**Hand-over note: low white storage cabinet**

A furniture retailer with home and small-office customers wants a low white floor cabinet with doors and shelves. It is for people who want files, a printer and cables out of sight. It will be a stock line of 3,000 a year at a middling price, so cost matters, but it must not look or feel cheap.

**Room**
- It stands under window sills at 850 mm, in alcoves 1,350 mm wide, and may come 470 mm out from its rear face.
- Inside go two tiers of lever-arch files, each 320 mm high and 290 mm deep.
- One place must take a printer 650 wide, 320 deep and 300 mm high. Its mains plug, 54.5 mm across the corners, must pass out at the back.
- Shelf heights should be adjustable over about 50 mm.

**Loads**
- Files weigh 35 kg per metre of row, on every level.
- The top carries 45 kg.
- No shelf, nor the top, should sag more than 5 mm.

**Doors**
- The front is plain white, with nothing standing out from it.
- Every door opens to at least 90°, whatever its neighbours are doing.
- Doors close softly and stay shut. Expect ten openings a day for ten years.

**Safety**
- Empty, with all doors open, it must stand by itself.
- Children will pull on it. Once installed, it must not fall under a 200 N forward pull at the top.

**Delivery and care**
- It travels packed flat, and the buyer puts it together with household tools. No fixings should show on the outer sides or the top.
- Two people move it once built, so it may weigh 50 kg at most.
- It lives in dry, heated rooms and is wiped with a damp cloth.

The designer's answer:

## What the files and the printer fix

Two tiers of files and the wide bay's 25 mm shelf need 320 + 25 + 320 = 665 mm. I make the inside 700 high. With the shelf's underside at 350, there is 350 mm below it and 325 above. The inside is 380 deep, which takes the 320 mm printer with room behind for its cable.

Files at 35 kg/m put 27 kg in a 770 mm bay and 13 kg in a 380 mm one. I design for 30 and 15 kg on each level, and for 50 kg on the top.

## Two bays behind three equal doors

| Choice | Option | Result |
|---|---|---|
| Inside | One bay, 1,168 wide | An 18 mm shelf under the same files sags about 19 mm |
| | Three equal bays, 377 wide | The printer doesn't fit |
| | **770 and 380 wide** | Takes the printer; sag is discussed below |
| Wide bay's front | One door | Nearly 8 kg, and sweeps almost 800 mm into the room |
| | Sliding doors | Never open the whole bay |
| | **Two hinged doors** | About 4 kg each |
| Opening | Push latch | Works against the spring that must close the door |
| | **Recess behind the top edge** | Invisible from the front, no moving parts |

Three doors of 398 x 740 mm cover the front, all but a white strip of 6 mm at its foot and 2 mm at each side, with 3 mm between them. The outer two hang on the sides and the middle one on the divider.

The top lies on the uprights, so its load goes straight down into them. The bottom sits between the sides. Eight glides stand under its ends, under the divider and under the middle of the wide bay. Without that last pair the bottom would bend as an 18 mm shelf does, and could creep down to the floor, 7 mm below. The end glides reach 5 mm under the sides and support them too.

The cabinet is 1,204 wide, 753 high and 420 deep, or 422 over the strap eyelets at the rear.

## Sag sets the board thickness

For board I take E = 2,700 N/mm². The wide shelf spans about 760 mm between its pins. At 18 mm thick it would sag:

5 × 300 × 760³ / (384 × 2,700 × 360 × 18³/12) = 3.6 mm

Its own 3.6 kg would add 0.4 mm.

For the top I take the worst case, all 50 kg over the wide bay. At 23 mm thick it would sag 2.7 mm, plus 0.3 from its own weight. At 18 mm the load alone would give 5.7 mm.

Board creeps. Over years a constant load can double or treble these figures. A 23 mm shelf would start near 2 mm and could still reach 6. A rail under the front edge would be stiffer, but adds a piece and takes height from the lower tier. So an 18 mm shelf and a 23 mm top would both miss the target in time. The wide shelf is therefore 25 mm thick, and ends at 3 × (3.6 × (18/25)³ + 0.4 × (18/25)²) = 4.7 mm.

The top is 28. The brief's 45 kg would sag a 23 mm top 2.4 mm, so this one ends at 3 × (2.4 × (23/28)³ + 0.3 × (23/28)²) = 4.6 mm. With 50 kg left on it for years it would end at 5.1. A 30 mm top would end at 4.2 even then, but would bring the cabinet from about 49 kg to the full 50.

The other main panels are 18. Making those 23, doors included, would add over 8 kg and break the 50 kg limit. Stiffness, creep and density are assumed here, so both boards must be tested under a lasting load and the cabinet weighed.

## Joints a buyer can make

Screws through the sides would show. Each panel joint instead has two 15 mm cams on 34 mm bolts, with two 8 x 30 dowels to locate it and carry shear. The bottom's cams face the floor. The eight that face a bay get caps.

The 3 mm back sits in grooves 3.5 wide and 7 deep in top, bottom and sides. Three screws hold it to the divider. It keeps the carcass square.

Top, sides and bottom all reach the rear face, 17 mm behind the back. Pushed to the wall, they would pinch the printer's mains cable. So each side has a notch in its rear edge, 40 high and 10 deep, to let the cable out.

Each shelf rests on four 5 mm pins, at one of three heights 32 mm apart. The pins lie in notches in its underside, so it can't be dragged forward.

## Doors that share the divider

The middle door covers 13 mm of the divider's edge and the right door 2 mm. The outer doors cover 16 mm of their sides. The same hinge serves all three if the middle door's mounting plates are 3 mm higher.

I choose bought 35 mm cup hinges with spring and damper, two to a door. They stop at 100°. An open middle door leans toward the right door's path, so a wider angle would use up the room between them. I estimate the least gap in any position at 1.2 mm, still to be tested.

The finger recess is 120 long, 20 high and 14 deep. With the 2 mm gap behind the door, it gives a slot 16 mm wide. A lip 4 mm thick remains in front. A 50 N pull at its edge gives 50 × 20 × 6 / (120 × 4²) = 3.1 N/mm², against the 20 or so that MDF bears in bending.

## Keeping it upright

The carcass weighs 37 kg, centred about 200 mm behind the front glides' edge. The open doors weigh 12 kg, about 200 mm in front of it. The cabinet therefore stands, with (37 − 12) × 9.81 × 0.2 = 49 N·m in hand. About 120 N pressing down on a door's outer edge, 400 mm out, uses that up, and a child can do that. So two 500 N straps are screwed into the top's rear edge, and the buyer must fix them to the wall.

## Materials and processes for 3,000 a year

This number suits batches on panel machines and pays for no moulds of our own.

| Piece | Material | Process | What it asks of the shape |
|---|---|---|---|
| Top, bottom, sides, divider, shelves | MDF faced with white melamine, 28, 25 and 18 mm | Sawn, CNC routed; ends bored horizontally | Blind holes, save the divider's shelf holes; cable notches with 10 mm corners; panels cut 1 mm short where banded |
| Back | White-faced MDF, 3 mm | CNC routed | 1 mm of room in each groove |
| Doors | MDF, 18 mm, lacquered white | CNC routed, primed, sanded, lacquered | Outer edges rounded to 1 mm |
| Edge bands | White ABS, 1 mm | Bought on the roll, glued and trimmed | Straight edges |

The doors are lacquered because the recess cuts through any bought facing and bares the core.

Hinges, cams, bolts, dowels, caps, pins, glides, buffers, straps, screws and the cable grommet are catalogue parts. The grommet fits a 55 mm hole in the back of the wide bay, above the shelf at all three heights.

## Order of assembly

1. Screw the glides under the bottom. Fit bolts and dowels to bottom, sides and top.
2. Join the divider, then the sides, to the bottom.
3. Slide the back down its grooves and snap in the grommet.
4. Lay on the top, lock its cams, check the diagonals and screw the back to the divider.
5. Screw on the straps, and fit caps, pins and shelves.
6. Hang the doors and even out the gaps.
7. Put the cabinet in place, with the printer's cable in a side's notch, and fix the straps to the wall.

## Check against the brief

| Target | Verdict |
|---|---|
| 1,350 wide, 850 high, 470 deep | Met: 1,204, 753 and 422. Straps turned up for fixing reach about 829 |
| Two tiers of 320 mm files | Met with the shelf at mid height: 350 and 325 |
| Printer 650 x 320 x 300 | Met: bay 770 wide, shelf 360 deep, 325 above it |
| Plug 54.5 mm | To be tested: the hole is 55, but the grommet's bore is 52.6. The plug must be worked through the soft grommet while that is out of its hole |
| Shelf adjustment 50 mm | Met: 64 |
| File load, 45 kg on top | Designed for 30 and 15 kg a level and 50 kg on top. Each wide-shelf pin carries 88 N of its 147; joints to be tested |
| Sag 5 mm | Not shown: after years under evenly spread loads, the sums give 4.7 for the wide shelf with 30 kg and 4.6 for the top with 45, too near the limit on assumed stiffness and creep. Both boards to be tested under a lasting load before release, and made stiffer if they fail |
| Plain white front | Met |
| Doors to 90° | 100° by the hinge; clearance between doors to be tested |
| Soft closing, ten years | To be tested: about 36,500 openings, and the spring's hold on the shut doors |
| Stands empty, doors open | Met: 49 N·m in hand |
| 200 N pull at the top | To be tested with straps fixed: about 135 N estimated on each, after the cabinet has leaned some 5° |
| Flat pack, household tools, no fixings on outer sides or top | Met on the cabinet itself. Open for the fixed straps, which show about 76 mm above the top: the retailer must agree to that, or they must give way to a hidden wall fixing. The wall may need a drill |
| 50 kg | Uncertain: about 49 by an assumed density, and board 3% denser would break the limit. To be weighed, and lighter board chosen if it is over |
| Damp cloth | Met on the faces and banded edges |
| Middling price | Not costed |

Weak spots, both still open:

- The doors clear the floor by 13 mm, so a thick rug stops them. The retailer must say whether to expect rugs; if so, the doors must be shorter or the glides higher.
- The sides' lower ends are bare board 7 mm above the floor, so wet mopping will harm them. They need a band or a sealing coat.

design.py (build123d, millimetres) builds the pieces and their assembly, and ends with product, the parts list, where each made piece names the folder of its shop programs. Its other words: bodies: what moves as one, the first standing still; joins: how the copies of a body hold; joints: a tree, each at 0 in the pose drawn; stops: copies that meet at the end of a range; loops: pins that close a linkage; order: each copy with the way it comes from, and how far; show: about six seconds of the product at work; carries: the load of its use; yearly: how many are made in a year; spec: the ratings, loads, sizes and flows of such a product.

FILE: design.py
"""Low flat-pack cabinet: two bays with a shelf each, and three doors on concealed hinges."""
import cmath
import math

from build123d import *


# Carcass, of melamine-faced board
WIDE_BAY, NARROW_BAY, BAY_H, BAY_D = 770, 380, 700, 380
BOARD, TOP_T = 18, 28
BAND_T, BAND_R = 1, 0.8  # a band covers each cut edge that is seen
DEPTH = 400
BACK_T, BACK_LAP, GROOVE_W, GROOVE_D = 3, 6, 3.5, 7  # the back lies in grooves, screwed to the divider
SPAN = WIDE_BAY + BOARD + NARROW_BAY
DIVIDER_X = WIDE_BAY + BOARD / 2
GROOVE_Y = BAY_D + GROOVE_W / 2
TOP_GROOVE = SPAN + BOARD  # stops short of the top's ends

# Shelves, on 5 mm pins in the 32 mm system
SHELF_Z, SHELF_D, SHELF_SETBACK, SHELF_PLAY = 350, 360, 18, 2
WIDE_SHELF_T = 25  # thicker than the narrow one, against creep
SYSTEM, ROW = 32, 37  # pitch of the holes, and the row from the edge
PIN_D, PIN_L, PIN_IN = 5, 16, 7.5
NOTCH_L, NOTCH_W, NOTCH_H = 10, 6, 5  # the pins lie in notches, so that a shelf can't be dragged off them
PIN_Y = (ROW, BAY_D - ROW)
PIN_Z = SHELF_Z + NOTCH_H - PIN_D / 2
NOTCH_Y = [y - SHELF_SETBACK for y in PIN_Y]

# Joints: two 15 mm cams with 34 mm bolts, and two 8 x 30 dowels, to each
CAM_D, CAM_H, CAM_REACH = 15, 13, 34
CAM_TURN = 100  # here the track meets the bolt's head; the rest of the half turn draws the joint tight
CAM_Y = (ROW + SYSTEM, BAY_D - ROW - SYSTEM)
DOWEL_D, DOWEL_L, DOWEL_IN = 8, 30, 11
DOWEL_Y = (CAM_Y[0] + SYSTEM, CAM_Y[1] - SYSTEM)
BOLT_THREAD, BOLT_IN = 6.2, 11
SCREW_D, SCREW_L, LONG_SCREW_L = 3.5, 16, 20  # the long ones go through the raised hinge plates
BACK_SCREW_Z = (100, BAY_H / 2, BAY_H - 100)

# Grommet and glides
GROMMET_AT, GROMMET_D = (368, 438), 60
GROMMET_HOLE = 55
CABLE_Z, CABLE_L, CABLE_D = 100, 40, 10  # a notch in each side's rear edge lets the cable out
RIM_T, FLAP_T, SLITS, SLIT_W, SLIT_L = 2, 1.2, 6, 2, 52
NECK_WALL, NECK_H, LIP, LIP_H = 1.2, BACK_T + 0.5, 1.5, 4  # the lip snaps behind the back
GLIDE_D, GLIDE_H, GLIDE_INSET = 50, 7, 20
GLIDE_SINK, DRAFT = 2, 2
GLIDE_Y = (30, DEPTH - 30)
GLIDES = [(x, y) for x in (GLIDE_INSET, WIDE_BAY / 2, DIVIDER_X, SPAN - GLIDE_INSET) for y in GLIDE_Y]

# Straps against tipping hang from the top's rear edge; the user screws their free ends to the wall, with plugs that suit it
STRAP_L, STRAP_W, STRAP_T, STRAP_SCREW_L = 80, 20, 1, 25
EYELET_D, EYELET_HOLE, EYELET_T = 12, 4.5, 2
STRAP_X = (100, SPAN - 100)

# Doors: lacquered, without handles
DOOR_H, HINGE_INSET, EDGE_R = 740, 100, 1
GRIP_L, GRIP_H, GRIP_D = 120, 20, 14  # the fingers hook into a recess behind the top edge
GRIP_INSET, GRIP_CORNER, GRIP_R = 40, 10, 4  # it stops short of the free edge and the buffer
REVEAL, DOOR_GAP, BUFFER_H = 2, 3, 2  # beside, between and behind the shut doors
BUFFER_INSET, BUFFER_DROP = 15, 11.5  # from the free edge and from the top one
DOOR_W = (SPAN + 2 * BOARD - 2 * REVEAL - 2 * DOOR_GAP) / 3
OVERLAY = BOARD - REVEAL
GRIP_Y = DOOR_W - OVERLAY - GRIP_INSET - GRIP_L / 2
DOOR_Z = BAY_H + TOP_T - DOOR_H / 2
HINGE_Z = (HINGE_INSET - DOOR_H / 2, DOOR_H / 2 - HINGE_INSET)
RISE = WIDE_BAY + OVERLAY - (2 * DOOR_W + DOOR_GAP - OVERLAY)  # the middle door's plates are higher

# Concealed hinge with a 35 mm cup and 48 mm screw centres; x into the bay, y back from the shut door
CUP_D, CUP_H, CUP_EDGE, CUP_SCREWS, CUP_SCREW_OFF, FLANGE_T = 35, 11.5, 4, 48, 6, 0.8
CUP_X = CUP_EDGE + CUP_D / 2 - OVERLAY
PLATE_Y, PLATE_T, SEAT_X, ARM_X, ARM_W, NOSE_W, LINK_W, LINK_T = ROW + BUFFER_H, 2, 12, 24, 18, 14, 10, 2.5
ARM_SCREW_Y, ARM_SCREW_L, PIVOT_D = 52, 20, 2.4
OUTER = (18.5 - 5.5j, -1.5 - 6j, 3.5)  # a link's pivot in the arm, its pivot in the cup, its bow
INNER = (12.5 + 9.5j, -7 - 1j, 5)
OPEN = 100  # the inner link meets the cup's rim, and keeps the middle door out of the right one's way

# Holes: diameter and depth
FIT = 0.2  # play of the bought cams and cups in their bores
CAM_BORE, CUP_BORE = (CAM_D + FIT, CAM_H + 0.5), (CUP_D + FIT, CUP_H + 1)
BOLT_HOLE, BOLT_EDGE = (5, BOLT_IN + 1), (8, CAM_REACH - 4)
DOWEL_HOLE, DOWEL_EDGE = (DOWEL_D, DOWEL_IN + 1), (DOWEL_D, DOWEL_L - DOWEL_IN)
PIN_HOLE, PIN_THROUGH = (PIN_D, PIN_IN + 2), (PIN_D, BOARD)
PILOT, LONG_PILOT, GLIDE_PILOT, SCREW_CLEAR = (2.5, 15), (2.5, 15.5), (2.5, 12), 4
STRAP_PILOT = (2.5, STRAP_SCREW_L - 1)


def joint_holes(*xs):
    """Holes in a face that take the bolts and dowels of the panels that butt on it."""
    return {BOLT_HOLE: [(x, y) for x in xs for y in CAM_Y], DOWEL_HOLE: [(x, y) for x in xs for y in DOWEL_Y]}


def cam_bores(*xs):
    return {CAM_BORE: [(x, y) for x in xs for y in CAM_Y]}


def fitting_holes(hand, pilot, pin_hole):
    """Holes in an upright for two hinge plates and three shelf heights."""
    return {pilot: [(hand * (DOOR_Z + z + s * SYSTEM / 2), ROW) for z in HINGE_Z for s in (-1, 1)],
            pin_hole: [(hand * (PIN_Z + k * SYSTEM), y) for y in PIN_Y for k in (-1, 0, 1)]}


def side_holes(hand):
    return cam_bores(hand * (BAY_H - CAM_REACH)) | joint_holes(-hand * BOARD / 2) | fitting_holes(hand, PILOT, PIN_HOLE)


def edge_holes(x, way):
    """Holes in an end for two bolts and two dowels: size, mouth and direction."""
    return [(size, (x, y, -BOARD / 2), (way, 0, 0)) for size, ys in ((BOLT_EDGE, CAM_Y), (DOWEL_EDGE, DOWEL_Y)) for y in ys]


TOP_HOLES = joint_holes(-BOARD / 2, DIVIDER_X, SPAN + BOARD / 2)
TOP_EDGES = [(STRAP_PILOT, (x, DEPTH, TOP_T / 2), (0, -1, 0)) for x in STRAP_X]
BOTTOM_HOLES = joint_holes(DIVIDER_X)
BOTTOM_UNDER = cam_bores(CAM_REACH, SPAN - CAM_REACH) | {GLIDE_PILOT: GLIDES}
BOTTOM_EDGES = edge_holes(0, 1) + edge_holes(SPAN, -1)
DIVIDER_HOLES = cam_bores(CAM_REACH, BAY_H - CAM_REACH) | fitting_holes(1, LONG_PILOT, PIN_THROUGH)
DIVIDER_EDGES = edge_holes(0, 1) + edge_holes(BAY_H, -1) + [(PILOT, (z, BAY_D, -BOARD / 2), (0, -1, 0)) for z in BACK_SCREW_Z]
DOOR_HOLES = {CUP_BORE: [(z, CUP_X) for z in HINGE_Z],
              PILOT: [(z + s * CUP_SCREWS / 2, CUP_X + CUP_SCREW_OFF) for z in HINGE_Z for s in (-1, 1)]}
BACK_SCREWS = [(DIVIDER_X, z) for z in BACK_SCREW_Z]
UP, DOWN = (Align.CENTER, Align.CENTER, Align.MIN), (Align.CENTER, Align.CENTER, Align.MAX)


# Features that the panels share. A panel lies flat, its banded front edge along x.
def board(x0, x1, y1, thickness=BOARD, y0=BAND_T, z0=None):
    with Locations((min(x0, x1), y0, -thickness if z0 is None else z0)):
        Box(abs(x1 - x0), y1 - y0, thickness, align=Align.MIN)


def bore_face(holes, z=0):
    for (d, depth), spots in holes.items():
        with Locations(*[(x, y, z) for x, y in spots]):
            Cylinder(d / 2, 2 * depth, mode=Mode.SUBTRACT)


def bore_edges(holes):
    for (d, depth), at, way in holes:
        with Locations(Plane(at, z_dir=way)):
            Cylinder(d / 2, depth, align=UP, mode=Mode.SUBTRACT)


def groove(x, length):
    with Locations((x, GROOVE_Y)):
        Box(length, GROOVE_W, 2 * GROOVE_D, mode=Mode.SUBTRACT)


def make_top():
    with BuildPart() as top:
        board(BAND_T - BOARD, SPAN + BOARD - BAND_T, DEPTH, TOP_T, z0=0)
        bore_face(TOP_HOLES)
        bore_edges(TOP_EDGES)
        with BuildSketch(), Locations((SPAN / 2, GROOVE_Y)):
            SlotOverall(TOP_GROOVE, GROOVE_W)
        extrude(amount=GROOVE_D, mode=Mode.SUBTRACT)
    return top.part


def make_bottom():
    with BuildPart() as bottom:
        board(0, SPAN, DEPTH)
        groove(SPAN / 2, SPAN)
        bore_face(BOTTOM_HOLES)
        bore_face(BOTTOM_UNDER, -BOARD)
        bore_edges(BOTTOM_EDGES)
    return bottom.part


def make_side(hand):
    with BuildPart() as side:
        board(-hand * BOARD, hand * BAY_H, DEPTH)
        groove(hand * (BAY_H - BOARD) / 2, BAY_H + BOARD)
        bore_face(side_holes(hand))
        bore_edges(edge_holes(hand * BAY_H, -hand))
        with BuildSketch(), Locations((hand * CABLE_Z, DEPTH)):
            SlotOverall(CABLE_L, 2 * CABLE_D)
        extrude(amount=BOARD, both=True, mode=Mode.SUBTRACT)
    return side.part


def make_left_side():
    return make_side(-1)


def make_right_side():
    return make_side(1)


def make_divider():
    with BuildPart() as divider:
        board(0, BAY_H, BAY_D)
        bore_face(DIVIDER_HOLES)
        bore_edges(DIVIDER_EDGES)
    return divider.part


def make_shelf(bay, thickness=BOARD):
    with BuildPart() as shelf:
        board(SHELF_PLAY, bay - SHELF_PLAY, SHELF_D, thickness)
        with BuildSketch(Plane.XY.offset(-thickness)), Locations(*[(x, y) for x in (SHELF_PLAY, bay - SHELF_PLAY) for y in NOTCH_Y]):
            SlotOverall(2 * NOTCH_L, NOTCH_W)
        extrude(amount=NOTCH_H, mode=Mode.SUBTRACT)
    return shelf.part


def make_wide_shelf():
    return make_shelf(WIDE_BAY, WIDE_SHELF_T)


def make_narrow_shelf():
    return make_shelf(NARROW_BAY)


def make_door(way=-1):
    """way is -1 for a door that is hinged on its right, 1 on its left; its top edge lies that way along x."""
    with BuildPart() as door:
        board(-DOOR_H / 2, DOOR_H / 2, DOOR_W - OVERLAY, y0=-OVERLAY)
        fillet(door.edges(), EDGE_R)
        bore_face(DOOR_HOLES)
        with BuildPart(mode=Mode.SUBTRACT) as grip:
            with BuildSketch(), Locations((way * DOOR_H / 2, GRIP_Y)):
                RectangleRounded(2 * GRIP_H, GRIP_L, GRIP_CORNER)
            extrude(amount=-GRIP_D)
            fillet(grip.edges().group_by(Axis.Z)[0], GRIP_R)
    return door.part


def make_left_door():
    return make_door(1)


def make_back():
    with BuildPart() as back:
        board(-BACK_LAP, SPAN + BACK_LAP, BAY_H + BACK_LAP, BACK_T, y0=-BACK_LAP)
        with Locations(GROMMET_AT):
            Hole(GROMMET_HOLE / 2)
        with Locations(Plane.XY.offset(-BACK_T)), Locations(*[Pos(at) * Rot(180, 0, 0) for at in BACK_SCREWS]):
            CounterSinkHole(SCREW_CLEAR / 2, SCREW_D, counter_sink_angle=90)
    return back.part


# Bought fittings
def make_band(length, width=BOARD):
    with BuildPart() as band:
        board(0, length, BAND_T, width, y0=0)
        fillet(band.edges().filter_by(Axis.X).group_by(Axis.Y)[0], BAND_R)
    return band.part


def make_grommet():
    neck, rim = GROMMET_HOLE / 2, GROMMET_D / 2
    bore, end = neck - NECK_WALL, -NECK_H - LIP_H
    with BuildPart() as grommet:
        with BuildSketch(Plane.XZ) as section:
            Polygon((0, 0), (bore, 0), (bore + 0.2, end), (neck - 0.4, end), (neck + LIP, -NECK_H - 0.5), (neck + LIP, -NECK_H),
                    (neck, -NECK_H), (neck, 0), (rim, 0), (rim, RIM_T), (neck, RIM_T), (bore, FLAP_T), (0, FLAP_T), align=None)
            fillet(section.vertices().group_by(Axis.Y)[-1], 0.8)
        revolve(axis=Axis.Z)
        with BuildSketch():
            for k in range(SLITS // 2):
                SlotOverall(SLIT_L, SLIT_W, rotation=90 + k * 360 / SLITS)
        extrude(amount=RIM_T, mode=Mode.SUBTRACT)
    return grommet.part


def make_glide():
    with BuildPart() as glide:
        with BuildSketch():
            Circle(GLIDE_D / 2)
        extrude(amount=-GLIDE_H, taper=DRAFT)
        fillet(glide.edges().group_by(Axis.Z)[0], 1.5)
        with Locations((0, 0, -GLIDE_H)):  # the screw's head lies clear of the floor
            Cone(SCREW_D + 0.4, SCREW_D, GLIDE_SINK, align=UP, mode=Mode.SUBTRACT)
        with Locations(Pos(0, 0, GLIDE_SINK - GLIDE_H) * Rot(180, 0, 0)):
            CounterSinkHole(SCREW_CLEAR / 2, SCREW_D, GLIDE_H, counter_sink_angle=90)
    return glide.part


def make_wall_strap():
    with BuildPart() as strap:
        with BuildSketch(), Locations((STRAP_L / 2, 0)):
            Rectangle(STRAP_L + STRAP_W, STRAP_W)
        extrude(amount=STRAP_T)
        with Locations((0, 0, EYELET_T), (STRAP_L, 0, EYELET_T)):
            Cylinder(EYELET_D / 2, EYELET_T, align=DOWN)
            CounterSinkHole(EYELET_HOLE / 2, SCREW_D, counter_sink_angle=90)
    return strap.part


def xy(point):
    return point.real, point.imag


def pivots(points, d, length, mode=Mode.SUBTRACT):
    with Locations(*map(xy, points)):
        Cylinder(d / 2, length, mode=mode)


def cross(at, length, width, depth, mode=Mode.SUBTRACT):
    """A driver's cross recess."""
    with Locations(at):
        Box(length, width, depth, align=DOWN, mode=mode)
        Box(width, length, depth, align=DOWN, mode=mode)


def make_hinge_plate(rise=0):
    with BuildPart() as plate:
        with BuildSketch(Plane.YZ.offset(-rise)), Locations((PLATE_Y, 0)):
            RectangleRounded(18, SYSTEM + 16, 5)
        extrude(amount=PLATE_T + rise)
        with Locations((-rise, PLATE_Y + 3)):
            Box(SEAT_X + rise, 40, LINK_W, align=(Align.MIN, Align.CENTER, Align.CENTER))
        with Locations(Plane.YZ.offset(PLATE_T)), Locations((PLATE_Y, -SYSTEM / 2), (PLATE_Y, SYSTEM / 2)):
            CounterSinkHole(SCREW_CLEAR / 2, SCREW_D, counter_sink_angle=90)
        with Locations(Plane.YZ.offset(SEAT_X)), Locations((ARM_SCREW_Y, 0)):
            Hole(2)
    return plate.part


def make_hinge_arm():
    with BuildPart() as arm:
        with BuildSketch():  # nose, which dips into the cup
            SlotCenterPoint(xy((OUTER[0] + INNER[0]) / 2), xy(OUTER[0]), 4.4)
            Polygon(xy(INNER[0]), xy(OUTER[0]), xy(OUTER[0] + 2), (20.5, 2), (ARM_X, 8), (ARM_X, 20), (SEAT_X, 20), align=None)
        extrude(amount=NOSE_W / 2, both=True)
        with BuildSketch(Plane.XZ.offset(-18)), Locations((ARM_X - 8, 0)):
            RectangleRounded(16, ARM_W, 2)
        extrude(amount=-52)
        with Locations((ARM_X - 2, 18)):  # room for the links
            Box(ARM_X, 30, LINK_W + 0.2, align=(Align.MAX, Align.MAX, Align.CENTER), mode=Mode.SUBTRACT)
        Box(2 * SEAT_X, 150, LINK_W + 0.2, mode=Mode.SUBTRACT)  # channel over the plate
        pivots((OUTER[0], INNER[0]), PIVOT_D + 0.1, NOSE_W)
        with Locations(Plane.YZ.offset(ARM_X)):
            with Locations((ARM_SCREW_Y, 0)):
                Hole(2.2)
            with Locations((28, 0)):  # head of the screw that shifts the door sideways
                Cylinder(4, 3, align=UP)
            cross((28, 0, 3), 4.5, 1, 1.5)
    return arm.part


def make_hinge_link(on_arm, on_cup, bow):
    with BuildPart() as link:
        with BuildSketch():
            with BuildLine(mode=Mode.PRIVATE) as middle:
                SagittaArc(xy(on_arm), xy(on_cup), bow)
            SlotArc(middle.edge(), LINK_T)
        extrude(amount=LINK_W / 2, both=True)
        pivots([on_arm], PIVOT_D, NOSE_W, Mode.ADD)
        pivots([on_cup], PIVOT_D, ARM_W + 2, Mode.ADD)
    return link.part


def make_hinge_cup():
    face = Plane((CUP_X, 0, 0), x_dir=(1, 0, 0), z_dir=(0, 1, 0))
    with BuildPart() as cup:
        with BuildSketch(face):
            Circle(CUP_D / 2 + 1)
            with Locations((CUP_SCREW_OFF, 0)):
                RectangleRounded(20, CUP_SCREWS + 16, 8)
        extrude(amount=FLANGE_T)
        with Locations(face):
            Cylinder(CUP_D / 2, CUP_H, align=DOWN)
        with BuildSketch(face.offset(FLANGE_T)):  # well for the links and the arm's nose
            Circle(CUP_D / 2 - 0.6)
            Rectangle(CUP_D, NOSE_W + 0.6, mode=Mode.INTERSECT)
        extrude(amount=-CUP_H - 0.2, mode=Mode.SUBTRACT)
        with Locations(face), Locations((CUP_SCREW_OFF, -CUP_SCREWS / 2, PLATE_T), (CUP_SCREW_OFF, CUP_SCREWS / 2, PLATE_T)):
            Cone(6, 4.5, PLATE_T, align=DOWN)
            CounterSinkHole(SCREW_CLEAR / 2, SCREW_D, counter_sink_angle=90)
        pivots((OUTER[1], INNER[1]), PIVOT_D + 0.1, ARM_W + 2.2)
    return cup.part


def turned(*outline):
    with BuildPart() as part:
        with BuildSketch(Plane.XZ):
            Polygon(*outline, align=None)
        revolve(axis=Axis.Z)
    return part.part


def make_screw(length):
    r = SCREW_D / 2
    with BuildPart() as screw:
        add(turned((0, 0), (0, -length), (0.15, -length), (r, 4.2 - length), (r, -r), (SCREW_D, 0)))
        cross((0, 0, 0), 3.5, 0.8, 1.5)
    return screw.part


def make_arm_screw():
    with BuildPart() as screw:
        add(turned((0, 3.1), (0, -ARM_SCREW_L), (2, -ARM_SCREW_L), (2, 0), (4, 0), (4, 2), (2.5, 3.1)))
        cross((0, 0, 3.1), 4.4, 1, 2)
    return screw.part


def make_cam_bolt():
    r = BOLT_THREAD / 2
    with BuildPart() as bolt:
        add(turned((0, -BOLT_IN), (r, -BOLT_IN), (r, 0), (3.75, 0), (3.75, 1.5), (3, 1.5), (3, 24.9), (2, 25.9), (2, 29.9),
                   (3.4, 30.4), (3.4, 31.6), (2.6, 32.4), (0, 32.4)))
        cross((0, 0, 32.4), 4, 1, 1.8)
    return bolt.part


def make_cam():
    with BuildPart() as cam:
        Cylinder(CAM_D / 2, CAM_H, align=DOWN)
        with Locations((1.1, 0, -3)):  # off-centre track that draws the bolt's head in
            Cylinder(5, CAM_H, align=DOWN, mode=Mode.SUBTRACT)
        with BuildSketch(Plane.XZ), Locations((CAM_D / 2, -BOARD / 2)):  # slot for the bolt's neck
            Rectangle(CAM_D / 2 + 1, 4.6)
        revolve(axis=Axis.Z, revolution_arc=200, mode=Mode.SUBTRACT)
        with Locations((CAM_D / 2, 0, -5)):  # mouth
            Box(CAM_D, 7.4, CAM_H, align=DOWN, mode=Mode.SUBTRACT)
        cross((0, 0, 0), 7.5, 1.3, 2.2)
    return cam.part


def make_cam_cap():
    with BuildPart() as cap:
        Cone(8.5, 8, 0.8, align=UP)
        cross((0, 0, 0), 7.5, 1.36, 2, Mode.ADD)
    return cap.part


def make_dowel():
    with BuildPart() as dowel:
        Cylinder(DOWEL_D / 2, DOWEL_L)
        chamfer(dowel.edges().filter_by(GeomType.CIRCLE), 1)
        with PolarLocations(DOWEL_D / 2, 16, 180 / 16):
            Cylinder(0.4, DOWEL_L, mode=Mode.SUBTRACT)
    return dowel.part


def make_shelf_pin():
    with BuildPart() as pin:
        with Locations((0, 0, -PIN_IN)):
            Cylinder(PIN_D / 2, PIN_L, align=UP)
        chamfer(pin.edges().filter_by(GeomType.CIRCLE), 0.5)
        Cylinder(3.5, 1.5, align=UP)
    return pin.part


def make_buffer():
    with BuildPart() as buffer:
        Cone(3.35, 4, BUFFER_H, align=DOWN)
    return buffer.part


# Where the pieces stand: x from the left side's inner face, y from the front edge, heights from the bays' floor
def linkage(angle):
    """The four-bar of a door that is open by this angle: how far outer link, inner link and cup have turned."""
    (a0, a1, _), (b0, b1, _) = OUTER, INNER
    turn = cmath.rect(1, -math.radians(angle))
    reach, outer, inner = a0 - (a1 - b1) * turn - b0, abs(a1 - a0), abs(b1 - b0)
    bend = math.acos((inner**2 + abs(reach) ** 2 - outer**2) / (2 * inner * abs(reach)))
    b = b0 + cmath.rect(inner, cmath.phase(reach) - bend)
    a = b + (a1 - b1) * turn
    return math.degrees(cmath.phase((a - a0) / (a1 - a0))), math.degrees(cmath.phase((b - b0) / (b1 - b0))), -angle


def swing(pivot, angle):
    return Pos(xy(pivot)) * Rot(0, 0, angle) * Pos(xy(-pivot))


def place(at, z_dir, x_dir=None):
    return Pos(0, 0, GLIDE_H + BOARD) * Plane(at, x_dir=x_dir, z_dir=z_dir).location

def upright(x, hand):
    return place((x, 0, 0), (-hand, 0, 0), (0, 0, hand))


class Hung:
    """Where a door and the pieces of its two hinges stand."""

    def __init__(self, name, x, way, angle):
        outer, inner, cup = linkage(angle)
        self.name, self.way = name, way
        self.frame = place((x, -BUFFER_H, DOOR_Z), (0, 0, way), (way, 0, 0))
        self.leaf = self.frame * swing(INNER[0], inner) * swing(INNER[1], cup - inner)
        self.door = self.leaf * Plane((0, 0, 0), (0, 0, 1), (0, 1, 0)).location
        self.arms = [self.frame * Pos(0, 0, z) for z in HINGE_Z]
        self.cups = [self.leaf * Pos(0, 0, z) for z in HINGE_Z]
        self.outer = [arm * swing(OUTER[0], outer) for arm in self.arms]
        self.inner = [arm * swing(INNER[0], inner) for arm in self.arms]
        self.buffer = self.door * Pos(way * (DOOR_H / 2 - BUFFER_DROP), DOOR_W - OVERLAY - BUFFER_INSET) * Rot(180, 0, 0)
        self.range = [a[2] - a[1] - (cup - inner) for a in (linkage(OPEN), linkage(0))]


X, Y, Z = Vector(1, 0, 0), Vector(0, 1, 0), Vector(0, 0, 1)
FLOOR = place((0, 0, 0), Z, X)
BACK = place((0, BAY_D, 0), -Y, X)

TOP_FACE = place((0, 0, BAY_H + TOP_T), Z, X)
WIDE_SHELF, NARROW_SHELF = (place((x, SHELF_SETBACK, SHELF_Z + t), Z, X) for x, t in ((0, WIDE_SHELF_T), (WIDE_BAY + BOARD, BOARD)))
END_BANDS = [TOP_FACE * Pos(-BOARD, DEPTH) * Rot(0, 0, -90), TOP_FACE * Pos(SPAN + BOARD, BAND_T) * Rot(0, 0, 90)]
SIDE_BANDS = [upright(0, -1) * Pos(-BAY_H, 0), upright(SPAN, 1) * Pos(-BOARD, 0)]
STRAPS = [place((x, DEPTH, BAY_H + TOP_T / 2), Y, -Z) for x in STRAP_X]
STRAP_SCREWS = [strap * Pos(0, 0, EYELET_T) for strap in STRAPS]
DOORS = [Hung("left", 0, 1, 94.5), Hung("middle", WIDE_BAY - RISE, -1, 90), Hung("right", SPAN, -1, 93.5)]
ARMS = [arm for door in DOORS for arm in door.arms]
FLAT_PLATES, RAISED_PLATES = DOORS[0].arms + DOORS[2].arms, DOORS[1].arms
PLATE_SCREWS = [Plane((PLATE_T, PLATE_Y, s * SYSTEM / 2), z_dir=X).location for s in (-1, 1)]
JOINTS = [((DIVIDER_X, 0), Z, -X), ((0, -BOARD / 2), X, -Z), ((SPAN, -BOARD / 2), -X, -Z),  # where, the bolts' way, the cams' face
          ((-BOARD / 2, BAY_H), -Z, X), ((DIVIDER_X, BAY_H), -Z, -X), ((SPAN + BOARD / 2, BAY_H), -Z, -X)]
BOLTS, DOWELS = ([place((x, y, z), way, face) for (x, z), way, face in JOINTS for y in ys] for ys in (CAM_Y, DOWEL_Y))
CAMS = [bolt * Plane((BOARD / 2, 0, CAM_REACH), -Z, X).location * Rot(0, 0, -CAM_TURN) for bolt in BOLTS]
PEGGED = {"Bottom": (1, 2), "Left side": (3, 4), "Right side": (5, 6), "Top": (7, 12)}  # the bolts and dowels in each face
CAPPED = [1, 2, *range(7, 13)]  # the cams that face into a bay
PINS = [place((x, y, PIN_Z), way) for x, way in ((0, X), (WIDE_BAY, -X), (WIDE_BAY + BOARD, X), (SPAN, -X)) for y in PIN_Y]
SCREWS = [*[place((x, y, GLIDE_SINK - GLIDE_H - BOARD), -Z) for x, y in GLIDES],  # 1 to 8: glides
          *[place((x, BAY_D + BACK_T, z), Y) for x, z in BACK_SCREWS],  # 9 to 11: back
          *[plate * screw for plate in FLAT_PLATES for screw in PLATE_SCREWS],  # 12 to 19: plates
          *[door.door * Pos(x, y, PLATE_T) for door in DOORS for x, y in DOOR_HOLES[PILOT]]]  # 20 to 31: cups
LONG_SCREWS = [plate * screw for plate in RAISED_PLATES for screw in PLATE_SCREWS]
ARM_SCREWS = [arm * Plane((ARM_X, ARM_SCREW_Y, 0), z_dir=X).location for arm in ARMS]

if __name__ == "__main__":
    def copies(piece, places):
        return [at * piece for at in places]

    assembly = Compound(children=[
        FLOOR * make_bottom(),  # Bottom-1
        FLOOR * Pos(0, 0, BAY_H) * make_top(),  # Top-1
        upright(0, -1) * make_left_side(),  # Left side-1
        upright(SPAN, 1) * make_right_side(),  # Right side-1
        upright(WIDE_BAY, 1) * make_divider(),  # Divider-1
        BACK * make_back(),  # Back-1
        BACK * Pos(GROMMET_AT) * make_grommet(),  # Grommet-1
        WIDE_SHELF * make_wide_shelf(),  # Wide shelf-1
        NARROW_SHELF * make_narrow_shelf(),  # Narrow shelf-1
        DOORS[0].door * make_left_door(),  # Left door-1
        *copies(make_door(), [door.door for door in DOORS[1:]]),  # Door
        FLOOR * make_band(SPAN),  # Bottom band-1
        TOP_FACE * Pos(-BOARD, 0) * make_band(SPAN + 2 * BOARD, TOP_T),  # Top band-1
        *copies(make_band(DEPTH - BAND_T, TOP_T), END_BANDS),  # End band
        *copies(make_band(BAY_H + BOARD), SIDE_BANDS),  # Side band
        upright(WIDE_BAY, 1) * make_band(BAY_H),  # Divider band-1
        WIDE_SHELF * Pos(SHELF_PLAY, 0) * make_band(WIDE_BAY - 2 * SHELF_PLAY, WIDE_SHELF_T),  # Wide shelf band-1
        NARROW_SHELF * Pos(SHELF_PLAY, 0) * make_band(NARROW_BAY - 2 * SHELF_PLAY),  # Narrow shelf band-1
        *copies(make_glide(), [Pos(x, y, GLIDE_H) for x, y in GLIDES]),  # Glide
        *copies(make_hinge_plate(), FLAT_PLATES),  # Hinge plate
        *copies(make_hinge_plate(RISE), RAISED_PLATES),  # Raised hinge plate
        *copies(make_hinge_arm(), ARMS),  # Hinge arm
        *copies(make_hinge_link(*OUTER), [at for door in DOORS for at in door.outer]),  # Hinge outer link
        *copies(make_hinge_link(*INNER), [at for door in DOORS for at in door.inner]),  # Hinge inner link
        *copies(make_hinge_cup(), [at for door in DOORS for at in door.cups]),  # Hinge cup
        *copies(make_arm_screw(), ARM_SCREWS),  # Arm screw
        *copies(make_buffer(), [door.buffer for door in DOORS]),  # Buffer
        *copies(make_cam_bolt(), BOLTS),  # Cam bolt
        *copies(make_dowel(), [at * Pos(0, 0, DOWEL_L / 2 - DOWEL_IN) for at in DOWELS]),  # Dowel
        *copies(make_cam(), CAMS),  # Cam
        *copies(make_cam_cap(), [CAMS[n - 1] for n in CAPPED]),  # Cam cap
        *copies(make_shelf_pin(), PINS),  # Shelf pin
        *copies(make_screw(SCREW_L), SCREWS),  # Screw
        *copies(make_screw(LONG_SCREW_L), LONG_SCREWS),  # Long screw
        *copies(make_wall_strap(), STRAPS),  # Wall strap
        *copies(make_screw(STRAP_SCREW_L), STRAP_SCREWS),  # Strap screw
    ])


# Order of assembly and motion
def named(piece, first, last):
    return [f"{piece}-{n}" for n in range(first, last + 1)]


def axis(at):
    return Plane(at).z_dir


def put(names, way, travel):
    return {"put": names, "from": way, "travel": travel}


def fit(piece, places, first, last):
    return [put([f"{piece}-{n}"], axis(places[n - 1]), 40) for n in range(first, last + 1)]


def lock(first, last):
    return [put([f"Cam-{n}"], axis(at), 20) | {"turn": {"at": at.position, "axis": axis(at), "angle": CAM_TURN}}
            for n, at in enumerate(CAMS, 1) if first <= n <= last]


BANDS = {"Bottom": {"Bottom band-1": -Y}, "Top": {"End band-1": -X, "End band-2": X, "Top band-1": -Y},
         "Left side": {"Side band-1": -Y}, "Right side": {"Side band-2": -Y},
         **{panel: {f"{panel} band-1": -Y} for panel in ("Divider", "Wide shelf", "Narrow shelf")}}


def banded(panel):
    return [{"put": [f"{panel}-1"]}, *[put([band], way, 10) for band, way in BANDS[panel].items()]]


def pegged(panel):
    return [*banded(panel), *fit("Cam bolt", BOLTS, *PEGGED[panel]), *fit("Dowel", DOWELS, *PEGGED[panel])]


def aside(panel, way):
    return [{"group": panel, "steps": pegged(panel)}, put([f"@{panel}"], way, 50), *lock(*PEGGED[panel])]


def pin(at, point):
    return {"at": (at * Pos(xy(point))).position, "axis": axis(at)}


SLABS = ["Left door-1", "Door-1", "Door-2"]
bodies, joints, loops, stops, hanging = {"carcass": []}, [], [], [], []
for k, (door, slab) in enumerate(zip(DOORS, SLABS)):
    leaf, pair, screws = f"{door.name} door", (2 * k + 1, 2 * k + 2), (20 + 4 * k, 23 + 4 * k)
    bodies[leaf] = [slab, f"Buffer-{k + 1}", *named("Hinge cup", *pair), *named("Screw", *screws)]
    for kind, places, (on_arm, on_cup, _) in (("inner", door.inner, INNER), ("outer", door.outer, OUTER)):
        for n, at in zip(pair, places):
            link = f"{kind} link {n}"
            bodies[link] = [f"Hinge {kind} link-{n}"]
            # A link has no range of its own: it swings only as far as its door takes it
            joints.append({"name": link, "type": "hinge", "on": "carcass", "moves": link, **pin(at, on_arm)})
            if (kind, n) == ("inner", pair[0]):
                # The range is the door's turn against this link, while it goes from shut to OPEN against the carcass.
                joints.append({"name": leaf, "type": "hinge", "on": link, "moves": leaf, **pin(at, on_cup), "range": door.range,
                               "holds_by": [f"Hinge cup-{n}", f"Hinge inner link-{n}"]})
            else:
                loops.append({"between": [link, leaf], **pin(at, on_cup)})
    stops += [{"joint": leaf, "at": door.range[0], "between": [f"Hinge cup-{pair[0]}", f"Hinge inner link-{pair[0]}"]},
              {"joint": leaf, "at": door.range[1], "between": [f"Buffer-{k + 1}", "Top band-1"]}]
    hanging += [{"group": leaf, "steps": [
        {"put": [slab]},
        *[put([f"Hinge {part}-{n}" for part in ("cup", "inner link", "outer link", "arm")], axis(door.door), 40) for n in pair],
        *fit("Screw", SCREWS, *screws), put([f"Buffer-{k + 1}"], axis(door.door), 10)]},
        put([f"@{leaf}"], -Y, 120), *fit("Arm screw", ARM_SCREWS, *pair)]

PANEL = {"material": "MDF", "finish": "white plastic"}
BAND = {"material": "ABS", "finish": "white plastic"}  # from the roll: glued on, cut off and trimmed flush
NICKEL = {"material": "mild steel", "finish": "nickel-plated steel"}
HINGE = {"bought": "concealed cup hinge 35 mm, four-bar, full overlay, soft-closing, 100 deg", **NICKEL}
PLATE = {"threads": [{"male": False, "d": 4, "pitch": 0.7, "from": [SEAT_X, ARM_SCREW_Y, 0], "to": [0, ARM_SCREW_Y, 0]}], "grams": 18, **NICKEL}

product = {
    "name": "Three-door storage cabinet",
    "yearly": 3000,
    "pieces": {
        **{name: {"folder": name.lower().replace(" ", "_"), **PANEL} for name in
           ("Top", "Bottom", "Left side", "Right side", "Divider", "Back", "Wide shelf", "Narrow shelf")},
        "Door": {"folder": "door", "material": "MDF", "finish": "white paint"},
        "Left door": {"folder": "left_door", "material": "MDF", "finish": "white paint"},
        **{f"{name} band": {"bought": "ABS edge band 33 x 1, white", **BAND} for name in ("Top", "End")},
        "Wide shelf band": {"bought": "ABS edge band 28 x 1, white", **BAND},
        **{f"{name} band": {"bought": "ABS edge band 22 x 1, white", **BAND} for name in
           ("Bottom", "Side", "Divider", "Narrow shelf")},
        "Grommet": {"bought": "soft cable grommet with flaps, flange 60, hole 55, 3 mm panel", "material": "TPE", "finish": "white plastic"},
        "Glide": {"bought": "screw-on furniture glide 50 x 7", "material": "PP", "finish": "light grey plastic"},
        "Wall strap": {"bought": "furniture anti-tip strap 20 x 100, webbing, two eyelets, 500 N", "material": "fabric", "finish": "white fabric"},
        "Hinge arm": {**HINGE, "grams": 40},
        "Hinge outer link": {**HINGE, "grams": 5},
        "Hinge inner link": {**HINGE, "grams": 6},
        "Hinge cup": {**HINGE, "grams": 19},
        "Hinge plate": {"bought": "cross mounting plate for cup hinge, height 0", **PLATE},
        "Raised hinge plate": {"bought": "cross mounting plate for cup hinge, height 3", **PLATE},
        "Arm screw": {"bought": "ISO7045 M4x20"},
        "Buffer": {"bought": "FOOT 8x2", "finish": "clear"},
        "Cam": {"bought": "cabinet cam fitting 15 x 13, board 18, for bolt 24 or 34, zinc", "material": "zinc", "finish": "zinc", "grams": 7.9},
        "Cam bolt": {"bought": "cam connector bolt 34, wood thread, 5 mm hole, for 15 mm cam", "material": "zinc steel", "finish": "zinc steel",
                     "threads": [{"male": True, "d": BOLT_THREAD, "pitch": -2.2, "from": [0, 0, 0], "to": [0, 0, -BOLT_IN]}]},
        "Cam cap": {"bought": "cover cap 17 for 15 mm cam", "material": "PP", "finish": "white plastic"},
        "Dowel": {"bought": "wood dowel 8 x 30, beech, fluted", "material": "beech", "finish": "beech"},
        "Shelf pin": {"bought": "shelf support pin 5 x 16, steel, 15 kg", **NICKEL},
        "Screw": {"bought": "WOOD 3.5x16"},
        "Long screw": {"bought": "WOOD 3.5x20"},
        "Strap screw": {"bought": "WOOD 3.5x25"},
    },
    "bodies": bodies,
    "joins": [["Grommet-1", "Back-1", "snap"],
              *[[band, f"{panel}-1", "glue"] for panel, bands in BANDS.items() for band in bands],
              *[[f"Buffer-{n}", slab, "glue"] for n, slab in enumerate(SLABS, 1)],
              *[[f"Cam cap-{k}", f"Cam-{n}", "press"] for k, n in enumerate(CAPPED, 1)],
              *[["Wide shelf-1", name, "rests"] for name in named("Shelf pin", 1, 4)],
              *[["Narrow shelf-1", name, "rests"] for name in named("Shelf pin", 5, 8)]],
    "joints": joints,
    "loops": loops,
    "stops": stops,
    "order": [
        *pegged("Bottom"), put(named("Glide", 1, 8), -Z, 20), *fit("Screw", SCREWS, 1, 8),
        *[{"group": panel, "steps": banded(panel)} for panel in ("Divider", "Wide shelf", "Narrow shelf")],
        put(["@Divider"], Z, 50), *lock(*PEGGED["Bottom"]), *aside("Left side", -X), *aside("Right side", X),
        put(["Back-1"], Z, BAY_H + 20), put(["Grommet-1"], -Y, 20), *aside("Top", Z), *fit("Screw", SCREWS, 9, 11),
        put(named("Wall strap", 1, 2), Y, 10), *fit("Strap screw", STRAP_SCREWS, 1, 2),
        *[put([f"Cam cap-{k}"], axis(CAMS[n - 1]), 10) for k, n in enumerate(CAPPED, 1)],
        *fit("Shelf pin", PINS, 1, 8), *[{"put": [shelf], "path": [10 * Z, -DEPTH * Y]} for shelf in ("@Wide shelf", "@Narrow shelf")],
        put(named("Hinge plate", 1, 2), X, 20), put(named("Raised hinge plate", 1, 2) + named("Hinge plate", 3, 4), -X, 20),
        *fit("Screw", SCREWS, 12, 19), *fit("Long screw", LONG_SCREWS, 1, 4), *hanging],
    "show": [{"move": {f"{door.name} door": door.range[1] for door in DOORS}, "seconds": 1.8},
             *[{"move": {f"{door.name} door": door.range[0]}, "seconds": 1.2} for door in DOORS],
             {"move": {f"{door.name} door": 0 for door in DOORS}, "seconds": 0.6}],
    "carries": [{"on": ["Wide shelf-1"], "newtons": 300}, {"on": ["Narrow shelf-1"], "newtons": 150},
                {"on": ["Bottom-1"], "newtons": 450}, {"on": ["Top-1"], "newtons": 500}],
    "spec": {"size": [None, None, 753], "grams": 49000,
             "loads": [{"joint": f"{door.name} door", "newtons": 50} for door in DOORS]},  # a hand that pushes a door against its stop
}
